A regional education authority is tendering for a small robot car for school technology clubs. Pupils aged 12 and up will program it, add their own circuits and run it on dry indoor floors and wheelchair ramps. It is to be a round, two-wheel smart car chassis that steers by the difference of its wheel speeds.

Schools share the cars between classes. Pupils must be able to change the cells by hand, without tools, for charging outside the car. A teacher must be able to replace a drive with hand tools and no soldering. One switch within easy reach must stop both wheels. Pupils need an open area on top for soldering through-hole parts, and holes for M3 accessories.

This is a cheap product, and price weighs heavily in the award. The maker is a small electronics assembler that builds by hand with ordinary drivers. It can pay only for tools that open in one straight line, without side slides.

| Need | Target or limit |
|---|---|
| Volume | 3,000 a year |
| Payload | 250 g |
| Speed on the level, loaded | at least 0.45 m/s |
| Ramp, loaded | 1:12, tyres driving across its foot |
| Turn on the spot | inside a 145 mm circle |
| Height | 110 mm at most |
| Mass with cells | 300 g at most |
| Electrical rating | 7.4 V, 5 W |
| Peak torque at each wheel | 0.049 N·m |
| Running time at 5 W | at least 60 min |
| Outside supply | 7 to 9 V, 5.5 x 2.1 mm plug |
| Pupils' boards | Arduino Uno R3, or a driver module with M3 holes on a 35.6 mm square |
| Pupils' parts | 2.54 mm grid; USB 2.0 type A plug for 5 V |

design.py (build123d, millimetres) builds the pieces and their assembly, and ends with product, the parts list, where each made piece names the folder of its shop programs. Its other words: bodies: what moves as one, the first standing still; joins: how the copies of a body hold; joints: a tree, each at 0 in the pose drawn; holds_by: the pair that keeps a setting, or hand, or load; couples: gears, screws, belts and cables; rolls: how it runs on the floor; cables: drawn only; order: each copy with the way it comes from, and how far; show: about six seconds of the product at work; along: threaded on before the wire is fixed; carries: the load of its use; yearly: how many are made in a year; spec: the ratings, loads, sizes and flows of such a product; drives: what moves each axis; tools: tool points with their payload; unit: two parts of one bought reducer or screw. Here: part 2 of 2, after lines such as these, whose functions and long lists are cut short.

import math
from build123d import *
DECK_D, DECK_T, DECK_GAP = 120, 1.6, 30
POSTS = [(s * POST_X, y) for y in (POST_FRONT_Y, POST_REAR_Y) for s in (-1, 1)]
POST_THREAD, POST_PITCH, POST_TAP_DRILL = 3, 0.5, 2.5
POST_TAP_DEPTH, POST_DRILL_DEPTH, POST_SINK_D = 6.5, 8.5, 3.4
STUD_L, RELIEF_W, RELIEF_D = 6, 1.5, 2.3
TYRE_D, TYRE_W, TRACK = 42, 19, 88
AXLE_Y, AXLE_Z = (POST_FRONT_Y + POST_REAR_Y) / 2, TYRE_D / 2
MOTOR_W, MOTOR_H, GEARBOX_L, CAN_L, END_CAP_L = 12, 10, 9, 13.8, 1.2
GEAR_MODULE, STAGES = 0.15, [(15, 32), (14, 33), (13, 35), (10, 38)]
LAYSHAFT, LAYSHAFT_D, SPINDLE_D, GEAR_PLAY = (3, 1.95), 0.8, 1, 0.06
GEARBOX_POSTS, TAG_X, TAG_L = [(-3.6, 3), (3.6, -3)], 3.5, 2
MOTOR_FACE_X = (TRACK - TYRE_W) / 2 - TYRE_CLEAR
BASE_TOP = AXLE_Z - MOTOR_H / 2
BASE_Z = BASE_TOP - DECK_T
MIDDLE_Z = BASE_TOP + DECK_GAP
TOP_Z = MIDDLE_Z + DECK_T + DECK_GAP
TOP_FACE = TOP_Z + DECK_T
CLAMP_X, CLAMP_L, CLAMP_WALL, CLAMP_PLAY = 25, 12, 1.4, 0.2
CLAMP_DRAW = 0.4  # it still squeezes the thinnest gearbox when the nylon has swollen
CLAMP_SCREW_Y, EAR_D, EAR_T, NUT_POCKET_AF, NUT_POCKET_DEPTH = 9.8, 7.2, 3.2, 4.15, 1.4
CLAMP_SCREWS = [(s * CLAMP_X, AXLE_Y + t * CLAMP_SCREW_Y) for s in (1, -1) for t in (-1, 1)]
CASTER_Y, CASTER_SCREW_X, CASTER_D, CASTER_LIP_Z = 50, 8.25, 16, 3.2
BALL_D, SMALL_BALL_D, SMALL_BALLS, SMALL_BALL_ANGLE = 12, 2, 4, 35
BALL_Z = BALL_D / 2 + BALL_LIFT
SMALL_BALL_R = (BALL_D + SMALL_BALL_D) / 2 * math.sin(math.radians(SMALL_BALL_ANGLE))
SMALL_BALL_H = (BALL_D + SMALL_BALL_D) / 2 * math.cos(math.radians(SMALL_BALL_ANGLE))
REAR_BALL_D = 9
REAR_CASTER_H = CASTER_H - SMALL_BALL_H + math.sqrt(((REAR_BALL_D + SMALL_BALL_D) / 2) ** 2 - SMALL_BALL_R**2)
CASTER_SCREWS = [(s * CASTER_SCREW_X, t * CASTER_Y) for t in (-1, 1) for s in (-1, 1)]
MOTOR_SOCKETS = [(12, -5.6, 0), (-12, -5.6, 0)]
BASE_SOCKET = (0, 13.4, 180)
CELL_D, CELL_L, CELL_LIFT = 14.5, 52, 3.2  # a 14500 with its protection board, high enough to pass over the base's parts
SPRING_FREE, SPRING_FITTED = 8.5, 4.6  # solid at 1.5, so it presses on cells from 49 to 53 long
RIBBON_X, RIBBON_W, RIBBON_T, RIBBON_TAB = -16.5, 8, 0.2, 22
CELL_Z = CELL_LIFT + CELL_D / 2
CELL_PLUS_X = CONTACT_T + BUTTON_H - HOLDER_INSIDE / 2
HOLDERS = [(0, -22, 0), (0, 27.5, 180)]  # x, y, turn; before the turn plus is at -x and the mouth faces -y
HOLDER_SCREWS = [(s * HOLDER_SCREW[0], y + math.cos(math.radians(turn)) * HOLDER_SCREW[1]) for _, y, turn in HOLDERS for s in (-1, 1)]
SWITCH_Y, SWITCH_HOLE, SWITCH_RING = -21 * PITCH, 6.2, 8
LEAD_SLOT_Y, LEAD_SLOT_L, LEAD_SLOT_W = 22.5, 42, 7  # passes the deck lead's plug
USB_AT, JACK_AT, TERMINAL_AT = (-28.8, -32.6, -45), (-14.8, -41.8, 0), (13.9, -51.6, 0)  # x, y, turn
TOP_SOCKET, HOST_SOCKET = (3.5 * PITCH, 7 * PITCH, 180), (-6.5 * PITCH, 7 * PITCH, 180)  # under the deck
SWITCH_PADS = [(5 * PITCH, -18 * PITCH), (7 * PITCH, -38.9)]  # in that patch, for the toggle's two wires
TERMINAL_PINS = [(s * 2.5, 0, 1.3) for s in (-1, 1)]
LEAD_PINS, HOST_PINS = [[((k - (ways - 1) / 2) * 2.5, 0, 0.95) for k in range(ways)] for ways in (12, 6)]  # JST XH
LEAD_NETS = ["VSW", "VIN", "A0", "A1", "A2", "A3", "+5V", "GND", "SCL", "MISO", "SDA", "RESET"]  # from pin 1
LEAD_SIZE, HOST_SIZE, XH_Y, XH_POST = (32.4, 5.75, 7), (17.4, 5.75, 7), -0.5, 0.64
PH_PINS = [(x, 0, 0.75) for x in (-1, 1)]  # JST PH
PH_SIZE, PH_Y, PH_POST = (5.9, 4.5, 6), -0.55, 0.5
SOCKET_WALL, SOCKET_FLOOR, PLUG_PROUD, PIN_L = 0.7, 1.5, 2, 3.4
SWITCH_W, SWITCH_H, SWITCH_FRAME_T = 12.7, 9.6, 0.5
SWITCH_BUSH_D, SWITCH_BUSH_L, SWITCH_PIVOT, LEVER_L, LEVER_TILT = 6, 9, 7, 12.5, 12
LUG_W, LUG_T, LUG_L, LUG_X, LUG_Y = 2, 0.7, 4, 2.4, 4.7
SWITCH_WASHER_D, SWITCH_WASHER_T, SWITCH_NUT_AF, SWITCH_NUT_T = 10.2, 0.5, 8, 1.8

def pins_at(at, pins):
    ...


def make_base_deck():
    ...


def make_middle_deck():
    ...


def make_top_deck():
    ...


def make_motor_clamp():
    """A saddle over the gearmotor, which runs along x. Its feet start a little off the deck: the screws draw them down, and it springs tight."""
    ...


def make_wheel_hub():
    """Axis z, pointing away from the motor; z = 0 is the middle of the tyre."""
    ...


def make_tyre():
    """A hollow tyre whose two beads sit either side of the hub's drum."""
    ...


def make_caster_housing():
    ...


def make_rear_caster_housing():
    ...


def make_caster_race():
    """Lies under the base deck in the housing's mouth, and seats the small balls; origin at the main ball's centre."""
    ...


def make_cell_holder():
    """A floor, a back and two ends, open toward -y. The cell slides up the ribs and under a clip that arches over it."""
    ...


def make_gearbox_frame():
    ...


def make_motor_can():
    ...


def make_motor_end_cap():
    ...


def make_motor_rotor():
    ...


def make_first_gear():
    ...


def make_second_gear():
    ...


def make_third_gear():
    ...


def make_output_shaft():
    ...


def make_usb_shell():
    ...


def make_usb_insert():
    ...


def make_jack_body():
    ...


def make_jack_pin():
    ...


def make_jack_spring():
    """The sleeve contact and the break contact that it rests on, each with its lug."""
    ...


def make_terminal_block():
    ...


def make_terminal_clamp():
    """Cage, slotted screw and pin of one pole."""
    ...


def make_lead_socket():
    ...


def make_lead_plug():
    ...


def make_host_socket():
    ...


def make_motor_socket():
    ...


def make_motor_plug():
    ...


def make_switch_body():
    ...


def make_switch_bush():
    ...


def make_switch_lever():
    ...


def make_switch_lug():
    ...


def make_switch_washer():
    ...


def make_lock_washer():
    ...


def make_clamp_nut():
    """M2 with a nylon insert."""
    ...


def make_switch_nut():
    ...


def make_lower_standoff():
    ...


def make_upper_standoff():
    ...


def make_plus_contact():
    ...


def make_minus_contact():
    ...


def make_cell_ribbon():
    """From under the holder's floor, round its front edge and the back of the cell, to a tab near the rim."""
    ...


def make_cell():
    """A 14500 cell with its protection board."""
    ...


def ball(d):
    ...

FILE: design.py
def pan_screw(d, length, head_d, head_h, point=0.0):
    """Cross-recessed pan head screw; with a point it cuts its own thread."""
    tip = (0.2, point) if point else (0.38 * d, 0.12 * d)
    with BuildPart() as screw:
        with BuildSketch(Plane.XZ):
            with BuildLine():
                Polyline((0.29 * head_d, head_h), (0, head_h), (0, -length), (tip[0], -length), (d / 2, tip[1] - length), (d / 2, 0), (head_d / 2, 0), (head_d / 2, 0.42 * head_h))
                RadiusArc((head_d / 2, 0.42 * head_h), (0.29 * head_d, head_h), -0.35 * head_d)
            make_face()
        revolve(axis=Axis.Z)
        for plane in (Plane.XZ, Plane.YZ):
            with BuildSketch(plane):
                Polygon((-0.25 * head_d, head_h), (-0.08 * head_d, 0.3 * head_h), (0.08 * head_d, 0.3 * head_h), (0.25 * head_d, head_h), align=None)
            extrude(amount=0.06 * head_d, both=True, mode=Mode.SUBTRACT)
    return screw.part


# ---------------------------------------------------------------- places

def on_deck(at, z):
    return Location((at[0], at[1], z), (0, 0, at[2]))


OVER = Location((0, 0, 0), (180, 0, 0))
SIDES = [Location((0, AXLE_Y, 0), (0, 0, turn)) for turn in (0, 180)]  # left, right
MOTORS = [side * Location((MOTOR_FACE_X, 0, AXLE_Z), (90, 90, 0)) for side in SIDES]
WHEELS = [side * Location((TRACK / 2, 0, AXLE_Z), (90, 90, 0)) for side in SIDES]
CASTERS = [Location((0, s * CASTER_Y, BALL_Z)) for s in (-1, 1)]  # the races: front; rear
BALLS = [CASTERS[0], Location((0, CASTER_Y, BASE_Z - REAR_CASTER_H))]
LEAD_ENDS = [on_deck(BASE_SOCKET, BASE_TOP), on_deck(TOP_SOCKET, TOP_Z) * OVER]
SWITCH = Location((0, SWITCH_Y, TOP_Z))

if __name__ == "__main__":
    lower_standoff, upper_standoff, motor_clamp = make_lower_standoff(), make_upper_standoff(), make_motor_clamp()
    wheel_hub, tyre, caster_race = make_wheel_hub(), make_tyre(), make_caster_race()
    gearbox_frame, motor_can, motor_end_cap, motor_rotor = make_gearbox_frame(), make_motor_can(), make_motor_end_cap(), make_motor_rotor()
    first_gear, second_gear, third_gear, output_shaft = make_first_gear(), make_second_gear(), make_third_gear(), make_output_shaft()
    lead_socket, lead_plug, motor_socket, motor_plug = make_lead_socket(), make_lead_plug(), make_motor_socket(), make_motor_plug()
    terminal_clamp, switch_lug, cell_holder, cell = make_terminal_clamp(), make_switch_lug(), make_cell_holder(), make_cell()
    plus_contact, minus_contact, cell_ribbon = make_plus_contact(), make_minus_contact(), make_cell_ribbon()
    small_ball, clamp_nut = ball(SMALL_BALL_D), make_clamp_nut()
    deck_screw, clamp_screw = pan_screw(3, 6, 5.6, 2.4), pan_screw(2, 8, 4, 1.6)
    caster_screw, holder_screw = [pan_screw(2, 8, 3.8, 1.66, point=1.6) for _ in range(2)]

    assembly = Compound(children=[
        Location((0, 0, BASE_Z)) * make_base_deck(),  # Base deck-1
        Location((0, 0, MIDDLE_Z)) * make_middle_deck(),  # Middle deck-1
        Location((0, 0, TOP_Z)) * make_top_deck(),  # Top deck-1
        *[Location((x, y, BASE_TOP)) * lower_standoff for x, y in POSTS],  # Lower standoff
        *[Location((x, y, MIDDLE_Z + DECK_T)) * upper_standoff for x, y in POSTS],  # Upper standoff
        *[Location((x, y, BASE_Z)) * OVER * deck_screw for x, y in POSTS],  # Deck screw
        *[Location((x, y, TOP_FACE)) * deck_screw for x, y in POSTS],  # Deck screw
        *[place * gearbox_frame for place in MOTORS],  # Gearbox frame
        *[place * motor_can for place in MOTORS],  # Motor can
        *[place * motor_end_cap for place in MOTORS],  # Motor end cap
        *[place * motor_rotor for place in MOTORS],  # Motor rotor
        *[place * Location(LAYSHAFT) * first_gear for place in MOTORS],  # First gear
        *[place * second_gear for place in MOTORS],  # Second gear
        *[place * Location(LAYSHAFT) * third_gear for place in MOTORS],  # Third gear
        *[place * output_shaft for place in MOTORS],  # Output shaft
        *[place * wheel_hub for place in WHEELS],  # Wheel hub
        *[place * tyre for place in WHEELS],  # Tyre
        *[side * Location((CLAMP_X, 0, BASE_TOP + CLAMP_DRAW)) * motor_clamp for side in SIDES],  # Motor clamp
        *[Location((x, y, BASE_Z)) * OVER * clamp_screw for x, y in CLAMP_SCREWS],  # Clamp screw
        *[Location((x, y, BASE_TOP + CLAMP_DRAW + EAR_T - NUT_POCKET_DEPTH)) * clamp_nut for x, y in CLAMP_SCREWS],  # Clamp nut
        BALLS[0] * make_caster_housing(),  # Caster housing-1
        BALLS[1] * make_rear_caster_housing(),  # Rear caster housing-1
        *[place * caster_race for place in CASTERS],  # Caster race
        BALLS[0] * ball(BALL_D),  # Main ball-1
        BALLS[1] * ball(REAR_BALL_D),  # Rear ball-1
        *[place * seat * Location((0, 0, SMALL_BALL_H)) * small_ball for place in CASTERS for seat in PolarLocations(SMALL_BALL_R, SMALL_BALLS, start_angle=45)],  # Small ball
        *[Location((x, y, BASE_TOP)) * caster_screw for x, y in CASTER_SCREWS],  # Caster screw
        *[on_deck(at, BASE_TOP) * cell_holder for at in HOLDERS],  # Cell holder
        *[on_deck(at, BASE_TOP) * Location((CELL_PLUS_X + CELL_L, 0, CELL_Z), (0, -90, 0)) * cell for at in HOLDERS],  # Cell
        *[on_deck(at, BASE_TOP) * plus_contact for at in HOLDERS],  # Plus contact
        *[on_deck(at, BASE_TOP) * minus_contact for at in HOLDERS],  # Minus contact
        *[on_deck(at, BASE_TOP) * cell_ribbon for at in HOLDERS],  # Cell ribbon
        *[Location((x, y, BASE_Z)) * OVER * holder_screw for x, y in HOLDER_SCREWS],  # Holder screw
        *[on_deck(at, BASE_TOP) * motor_socket for at in MOTOR_SOCKETS],  # Motor socket
        *[on_deck(at, BASE_TOP) * motor_plug for at in MOTOR_SOCKETS],  # Motor plug
        *[place * lead_socket for place in LEAD_ENDS],  # Lead socket
        *[place * lead_plug for place in LEAD_ENDS],  # Lead plug
        on_deck(HOST_SOCKET, TOP_Z) * OVER * make_host_socket(),  # Host socket-1
        on_deck(USB_AT, TOP_FACE) * make_usb_shell(),  # USB shell-1
        on_deck(USB_AT, TOP_FACE) * make_usb_insert(),  # USB insert-1
        on_deck(JACK_AT, TOP_FACE) * make_jack_body(),  # Jack body-1
        on_deck(JACK_AT, TOP_FACE) * make_jack_pin(),  # Jack pin-1
        on_deck(JACK_AT, TOP_FACE) * make_jack_spring(),  # Jack spring-1
        on_deck(TERMINAL_AT, TOP_FACE) * make_terminal_block(),  # Terminal block-1
        *[on_deck(TERMINAL_AT, TOP_FACE) * Location((x, y)) * terminal_clamp for x, y, _ in TERMINAL_PINS],  # Terminal clamp
        SWITCH * make_switch_body(),  # Switch body-1
        SWITCH * make_switch_bush(),  # Switch bush-1
        SWITCH * Location((0, 0, SWITCH_PIVOT), (LEVER_TILT, 0, 0)) * make_switch_lever(),  # Switch lever-1
        *[SWITCH * Location((s * LUG_X, t * LUG_Y, -SWITCH_H)) * switch_lug for s in (-1, 1) for t in (-1, 0, 1)],  # Switch lug
        SWITCH * Location((0, 0, DECK_T)) * make_switch_washer(),  # Switch washer-1
        SWITCH * Location((0, 0, DECK_T + SWITCH_WASHER_T)) * make_lock_washer(),  # Lock washer-1
        SWITCH * Location((0, 0, DECK_T + 2 * SWITCH_WASHER_T), (0, 0, 15)) * make_switch_nut(),  # Switch nut-1
    ])


# ---------------------------------------------------------------- product

def copies(name, *numbers):
    return [f"{name}-{n}" for n in numbers]


def made(folder, material, finish, **more):
    return {"folder": folder, "material": material, "finish": finish, **more}


def bought(name, material, finish, grams, **more):
    return {"bought": name, "material": material, "finish": finish, "grams": grams, **more}


def thread(male, d, pitch, z0, z1):
    return {"male": male, "d": d, "pitch": pitch, "from": [0, 0, z0], "to": [0, 0, z1]}


def point(place, x, y, z):
    return list((place * Location((x, y, z))).position)


def wire(d, colour, *way):
    return {"d": d, "finish": f"{colour} plastic", "through": [["chassis", at, heading] for at, heading in way]}


def put(names, way, travel):
    return {"put": names, "from": way, "travel": travel}


GEARMOTOR = "N20 gear motor 6 V 0.36 A 250 rpm with 51.45:1 spur gearbox"
STALL_TORQUE = 0.049
TOGGLE = "MTS-202 toggle switch 125 V 6 A"
USB, JACK, TERMINAL = "USB-A socket 5 V 1.5 A, right angle", "DC-005 barrel jack 5.5 x 2.1, 30 V 2 A", "KF126 screw terminal, 2 poles, 5.0 mm, 10 A"
MOTOR_PARTS = ["Gearbox frame", "Motor can", "Motor end cap", "Motor rotor", "First gear", "Second gear", "Third gear", "Output shaft"]
TRAIN = [("wheel", "Output shaft", (0, 0)), ("third gear", "Third gear", LAYSHAFT), ("second gear", "Second gear", (0, 0)), ("first gear", "First gear", LAYSHAFT), ("rotor", "Motor rotor", (0, 0))]
HANDS = [("left", 1, 1), ("right", 2, -1)]  # name, copy number, sign of x
LEAD_COLOURS = {"VSW": "orange", "VIN": "red", "+5V": "yellow", "GND": "black"}
ABOVE, BELOW = [0, 0, 1], [0, 0, -1]
TOP_TAPPED = thread(False, POST_THREAD, POST_PITCH, DECK_GAP, DECK_GAP - POST_TAP_DEPTH)


def motor_leads(n):
    """From the plug, over in a loop, and down onto the motor's two tags."""
    leads = []
    for (x, y, _), tag, colour in zip(pins_at(MOTOR_SOCKETS[n - 1], PH_PINS), (-1, 1), ("red", "black")):
        end = point(MOTORS[n - 1], tag * TAG_X, 0.75, -GEARBOX_L - CAN_L - END_CAP_L - 0.7 * TAG_L)
        top = BASE_TOP + PH_SIZE[2] + PLUG_PROUD
        leads.append(wire(1, colour, ([x, y, top], ABOVE), ([(x + end[0]) / 2, (y + end[1]) / 2, top + 4 + math.dist((x, y), end[:2]) / 4], [end[0] - x, end[1] - y, 0]), (end, BELOW)))
    return leads


def deck_lead():
    """Twelve wires, pin 1 to pin 1, from the base, clear through the middle deck's slot, to the underside of the top deck."""
    ends = [[point(place, x, 0, LEAD_SIZE[2] + PLUG_PROUD) for place in LEAD_ENDS] for x, _, _ in LEAD_PINS]
    return [
        wire(1.3, LEAD_COLOURS.get(net, "grey"), (low, ABOVE), ([(low[0] + high[0]) / 2, LEAD_SLOT_Y, MIDDLE_Z], ABOVE), (high, ABOVE))
        for (low, high), net in zip(ends, LEAD_NETS)
    ]


def switch_wires():
    """From one pole's middle and rear lug up to their pads."""
    z = TOP_Z - SWITCH_H - LUG_L
    return [
        wire(1.3, "red", ([LUG_X, SWITCH_Y + t * LUG_Y, z + 1], [1, 0, 0]), ([x, y, z + 7], ABOVE), ([x, y, TOP_Z], ABOVE))
        for t, (x, y) in enumerate(SWITCH_PADS)
    ]


product = {
    "name": "Round three-deck two-wheel robot chassis, 120 mm",
    "yearly": 3000,
    "pieces": {
        "Base deck": made("base_deck", "FR4", "black plastic"),  # the finish is black solder mask
        "Middle deck": made("middle_deck", "FR4", "black plastic"),  # the finish is black solder mask
        "Top deck": made("top_deck", "FR4", "#a08434 plastic", inside="gold"),  # black solder mask too, mostly covered by gold pads
        "Lower standoff": bought("hexagon spacer M3 x 30, 5 across flats, female-female", "brass", "brass", 4.6, threads=[TOP_TAPPED, thread(False, POST_THREAD, POST_PITCH, 0, POST_TAP_DEPTH)]),
        "Upper standoff": bought("hexagon spacer M3 x 30 + 6, 5 across flats, male-female", "brass", "brass", 5.3, threads=[TOP_TAPPED, thread(True, POST_THREAD, POST_PITCH, -RELIEF_W, -STUD_L)]),
        "Motor clamp": made("motor_clamp", "PA6", "white plastic"),
        "Wheel hub": made("wheel_hub", "PA6", "white plastic"),
        "Tyre": made("tyre", "rubber NR", "black rubber"),
        "Caster housing": made("caster_housing", "acetal (POM)", "#ece4cc plastic"),
        "Rear caster housing": made("rear_caster_housing", "acetal (POM)", "#ece4cc plastic"),
        "Caster race": made("caster_race", "acetal (POM)", "#ece4cc plastic"),
        "Cell holder": made("cell_holder", "ABS V0", "black plastic"),
        "Main ball": {"bought": f"BALL {BALL_D}"},
        "Rear ball": {"bought": f"BALL {REAR_BALL_D}"},
        "Small ball": {"bought": "BALL 2"},
        "Deck screw": {"bought": "ISO7045 M3x6 with locking patch", "finish": "nickel"},
        "Clamp screw": {"bought": "ISO7045 M2x8"},
        "Holder screw": {"bought": "TAPPING 2x8", "finish": "blackened steel"},
        "Clamp nut": {"bought": "ISO10511 M2"},
        "Caster screw": {"bought": "TAPPING 2x8", "finish": "blackened steel"},
        "Gearbox frame": bought(GEARMOTOR, "brass", "brass", 2.4),
        "Motor can": bought(GEARMOTOR, "steel", "zinc steel", 3.6),
        "Motor end cap": bought(GEARMOTOR, "PA6", "black plastic", 0.3),
        "Motor rotor": bought(GEARMOTOR, "copper", "copper", 2.2),  # windings on an iron core and a steel spindle
        "First gear": bought(GEARMOTOR, "steel", "steel", 0.15),
        "Second gear": bought(GEARMOTOR, "steel", "steel", 0.2),
        "Third gear": bought(GEARMOTOR, "steel", "steel", 0.25),
        "Output shaft": bought(GEARMOTOR, "steel", "steel", 0.9),
        "Plus contact": bought("AA battery button contact with solder tab", "steel", "nickel", 0.6),
        "Minus contact": bought(f"AA battery coil contact with solder tab, {SPRING_FREE} mm free", "steel", "nickel", 0.8),
        "Cell ribbon": bought(f"polyester pull ribbon {RIBBON_W} x {RIBBON_T}", "fabric", "black fabric", 0.1),
        "Cell": bought("14500 lithium-ion cell 3.7 V 800 mAh with protection circuit and PTC thermistor", "steel", "#22345c plastic", 20),
        "Motor socket": bought("JST B2B-PH-K socket 2 A", "PA6", "white plastic", 0.1),
        "Motor plug": bought("JST PHR-2 plug 2 A", "PA6", "white plastic", 0.1),
        "Lead socket": bought("JST B12B-XH-A socket 3 A", "PA6", "white plastic", 1.2),
        "Lead plug": bought("JST XHP-12 plug 3 A", "PA6", "white plastic", 1.2),
        "Host socket": bought("JST B6B-XH-A socket 3 A", "PA6", "white plastic", 0.6),
        "USB shell": bought(USB, "steel", "nickel", 1.3),
        "USB insert": bought(USB, "PBT-GF30", "black plastic", 0.7),
        "Jack body": bought(JACK, "PBT-GF30", "black plastic", 1),
        "Jack pin": bought(JACK, "brass", "nickel", 0.4),
        "Jack spring": bought(JACK, "phosphor bronze", "nickel", 0.2),
        "Terminal block": bought(TERMINAL, "PA6", "#6fae35 plastic", 0.6),
        "Terminal clamp": bought(TERMINAL, "brass", "nickel", 0.6),
        "Switch body": bought(TOGGLE, "bakelite", "#453a55 plastic", 2.4),
        "Switch bush": bought(TOGGLE, "brass", "nickel", 2, threads=[thread(True, SWITCH_BUSH_D, 0.75, 0, SWITCH_BUSH_L)]),
        "Switch lever": bought(TOGGLE, "brass", "chrome", 0.7),
        "Switch lug": bought(TOGGLE, "brass", "brass", 0.05),
        "Switch washer": bought("plain washer 6.2 x 10.2 x 0.5", "steel", "nickel", 0.2),
        "Lock washer": bought("internal-tooth lock washer 6.2 x 9.8 x 0.5", "steel", "nickel", 0.15),
        "Switch nut": bought("panel nut M6 x 0.75, 8 across flats", "brass", "nickel", 0.4, threads=[thread(False, SWITCH_BUSH_D, 0.75, 0, SWITCH_NUT_T)]),
    },
    "bodies": {
        "chassis": ["Base deck-1"],
        **{f"{hand} wheel": [f"Output shaft-{n}", f"Wheel hub-{n}", f"Tyre-{n}"] for hand, n, _ in HANDS},
        **{f"{hand} {body}": [f"{piece}-{n}"] for hand, n, _ in HANDS for body, piece, _ in TRAIN[1:]},
        "front ball": ["Main ball-1"],
        "rear ball": ["Rear ball-1"],
        "toggle": ["Switch lever-1"],
    },
    "joins": [
        *[[f"Wheel hub-{n}", f"Output shaft-{n}", "press"] for n in (1, 2)],
        *[[f"Tyre-{n}", f"Wheel hub-{n}", "press"] for n in (1, 2)],  # stretched on by hand, with a bead each side of the drum
        *[[part, "Base deck-1", "solder"] for part in copies("Plus contact", 1, 2) + copies("Minus contact", 1, 2) + copies("Motor socket", 1, 2) + ["Lead socket-1"]],
        *[[part, "Top deck-1", "solder"] for part in ["USB shell-1", "USB insert-1", "Jack pin-1", "Jack spring-1", "Lead socket-2", "Host socket-1"] + copies("Terminal clamp", 1, 2)],
        *[[f"{kind} plug-{n}", f"{kind} socket-{n}", "press"] for kind in ("Motor", "Lead") for n in (1, 2)],  # held by spring contacts and pulled by hand
        *[[f"Cell-{n}", f"Cell holder-{n}", "snap"] for n in (1, 2)],
        *[[f"Cell ribbon-{n}", f"Cell holder-{n}", "glue"] for n in (1, 2)],
    ],
    "joints": [
        *[{"name": f"{hand} {body}", "type": "hinge", "on": "chassis", "moves": f"{hand} {body}", "at": point(MOTORS[n - 1], *at, 0), "axis": [1, 0, 0]} for hand, n, _ in HANDS for body, _, at in TRAIN],
        *[{"name": name, "type": "ball", "on": "chassis", "moves": name, "at": list(place.position), "axis": [1, 0, 0]} for name, place in zip(("front ball", "rear ball"), BALLS)],
        {"name": "toggle", "type": "hinge", "on": "chassis", "moves": "toggle", "at": point(SWITCH, 0, 0, SWITCH_PIVOT), "axis": [-1, 0, 0], "range": [0, 2 * LEVER_TILT], "holds_by": ["Switch lever-1", "Switch bush-1"]},
    ],
    "couples": [
        {"follows": f"{hand} {fast[0]}", "drive": f"{hand} {slow[0]}", "ratio": -teeth / pinion, "between": [f"{fast[1]}-{n}", f"{slow[1]}-{n}"], "unit": True}
        for hand, n, _ in HANDS for slow, fast, (pinion, teeth) in zip(TRAIN, TRAIN[1:], STAGES[::-1])
    ],
    "drives": [{"joint": f"{hand} wheel", "by": [f"Gearbox frame-{n}", f"Output shaft-{n}"], "rated": 0.012, "peak": STALL_TORQUE, "speed": 1500} for hand, n, _ in HANDS],  # peak is at stall, speed without load
    "tools": [{"on": "Top deck-1", "at": [0, 0, TOP_FACE], "payload_kg": 0.25}],
    "rolls": {"along": [0, -1, 0], "wheels": [[f"{hand} wheel", f"Tyre-{n}"] for hand, n, _ in HANDS] + [["front ball.turn", "Main ball-1"]]},
    # Rails. VIN: 7.4 V, 1.5 A from two 14500 cells, through a 2 A resettable fuse and a diode on the base; red wire of the deck lead.
    # Or 7 to 9 V from the jack or the terminal, each through its own 2 A fuse and diode. No source can feed another; the cells are charged outside.
    # VSW: VIN behind the toggle, which is the stop and cuts both drives; orange wire. It feeds the DRV8847, and a 14 V suppressor clamps it.
    # +5V: 0.6 A from the AP63205 for the ATtiny84 and, by the yellow wire, the USB socket, the host socket and one tap. GND: black wire.
    # A diode from VSW feeds that converter, so 5 V from a host or programmer can't reach the bridge. No pad of the field carries VIN, VSW or an inlet.
    # Left motor: bridge B, socket J2; right motor: bridge A, socket J3; each by a red and a black lead. No brakes, encoders or sensors.
    # Each bridge chops at 0.36 A, the motor's stall current at 6 V, whatever the supply and the program; a resettable fuse cuts off a motor that stays stalled.
    # Grey wires: the ATtiny84's I2C and programming lines to the keyed host socket, for an Uno on the middle deck or a programmer, and I2C and four analogue inputs to taps on the top deck.
    "cables": [*motor_leads(1), *motor_leads(2), *deck_lead(), *switch_wires()],
    "order": [
        {"put": ["Base deck-1"]},
        put(copies("Motor socket", 1, 2) + ["Lead socket-1"], ABOVE, 20),
        *[step for n, s in ((1, -1), (2, 1)) for step in (
            {"group": f"holder {n}", "steps": [{"put": [f"Cell holder-{n}"]}, put([f"Cell ribbon-{n}"], [0, s, 0], 25)]},
            put([f"@holder {n}"], ABOVE, 20),
        )],
        put(copies("Holder screw", 1, 2, 3, 4), BELOW, 15),
        put(copies("Plus contact", 1, 2) + copies("Minus contact", 1, 2), ABOVE, 25),
        *[step for n, main, housing in ((1, "Main ball-1", "Caster housing-1"), (2, "Rear ball-1", "Rear caster housing-1")) for step in (
            {"group": f"caster {n}", "steps": [
                {"put": [f"Caster race-{n}"]},
                put(copies("Small ball", *range(4 * n - 3, 4 * n + 1)), BELOW, 10),
                put([main], BELOW, 15),
                put([housing], BELOW, 20),
            ]},
            put([f"@caster {n}"], BELOW, 20),
        )],
        put(copies("Caster screw", 1, 2, 3, 4), ABOVE, 15),  # later, an offset driver reaches them under the middle deck
        *[step for hand, n, s in HANDS for step in (
            {"group": f"{hand} wheel", "steps": [{"put": [f"Wheel hub-{n}"]}, put([f"Tyre-{n}"], [s, 0, 0], 25)]},
            {"group": f"{hand} drive", "steps": [{"put": [f"{part}-{n}" for part in MOTOR_PARTS]}, put([f"@{hand} wheel"], [s, 0, 0], 15)]},
            put([f"@{hand} drive"], ABOVE, 45),
        )],
        put(copies("Motor clamp", 1, 2), ABOVE, 30),
        put(copies("Clamp nut", 1, 2, 3, 4), ABOVE, 20),
        put(copies("Clamp screw", 1, 2, 3, 4), BELOW, 15),  # 0.05 N m more than the lock nut's drag; with these out, a drive slides out sideways
        put(copies("Motor plug", 1, 2) + ["Lead plug-1"], ABOVE, 20),
        put(copies("Lower standoff", 1, 2, 3, 4), ABOVE, 20),
        put(copies("Deck screw", 1, 2, 3, 4), BELOW, 15),
        put(["Middle deck-1"], ABOVE, 20),
        put(copies("Upper standoff", 1, 2, 3, 4), ABOVE, 20),  # 0.3 N m, with low-strength thread locker
        {"group": "top", "steps": [
            {"put": ["Top deck-1"]},
            put(["USB shell-1", "USB insert-1"], ABOVE, 15),
            put(["Jack body-1", "Jack pin-1", "Jack spring-1"], ABOVE, 15),
            put(["Terminal block-1"] + copies("Terminal clamp", 1, 2), ABOVE, 15),
            put(["Lead socket-2", "Host socket-1"], BELOW, 15),  # the clipped tails of VIN and VSW are then sealed with lacquer
            {"put": ["Switch body-1", "Switch bush-1", "Switch lever-1"] + copies("Switch lug", 1, 2, 3, 4, 5, 6), "path": [[0, 0, -10], [0, 2, -12]]},
            {"put": ["Switch washer-1"], "path": [[0, 0, 9], [0, -2.5, 12]]},
            {"put": ["Lock washer-1"], "path": [[0, 0, 9], [0, -2.5, 12]]},
            {"put": ["Switch nut-1"], "path": [[0, 0, 8], [0, -2.5, 12]]},
        ]},
        put(["@top"], ABOVE, 30),
        put(["Lead plug-2"], BELOW, 10),
        put(copies("Deck screw", 5, 6, 7, 8), ABOVE, 15),
        *[put([f"Cell-{n}"], [0, s, 0], DECK_D / 2) for n, s in ((1, -1), (2, 1))],  # last, and after each charge: straight in from the rim, minus end first
    ],
    "show": [
        {"move": {"roll": 200}, "seconds": 2},
        {"move": {"roll": -100}, "seconds": 2.5},
        {"move": {"roll": 0}, "seconds": 1},
        {"move": {"toggle": 2 * LEVER_TILT}, "seconds": 0.5},  # off
    ],
    "carries": [{"on": ["Top deck-1"], "newtons": 2.5}],
    # The mass is an estimate: 220 g for the chassis, and 50 g for the cells with their holders.
    "spec": {"size": [DECK_D, DECK_D, None], "grams": 270, "volts": 7.4, "watts": 5, "loads": [{"joint": f"{hand} wheel", "newton_metres": STALL_TORQUE} for hand, _, _ in HANDS]},
}
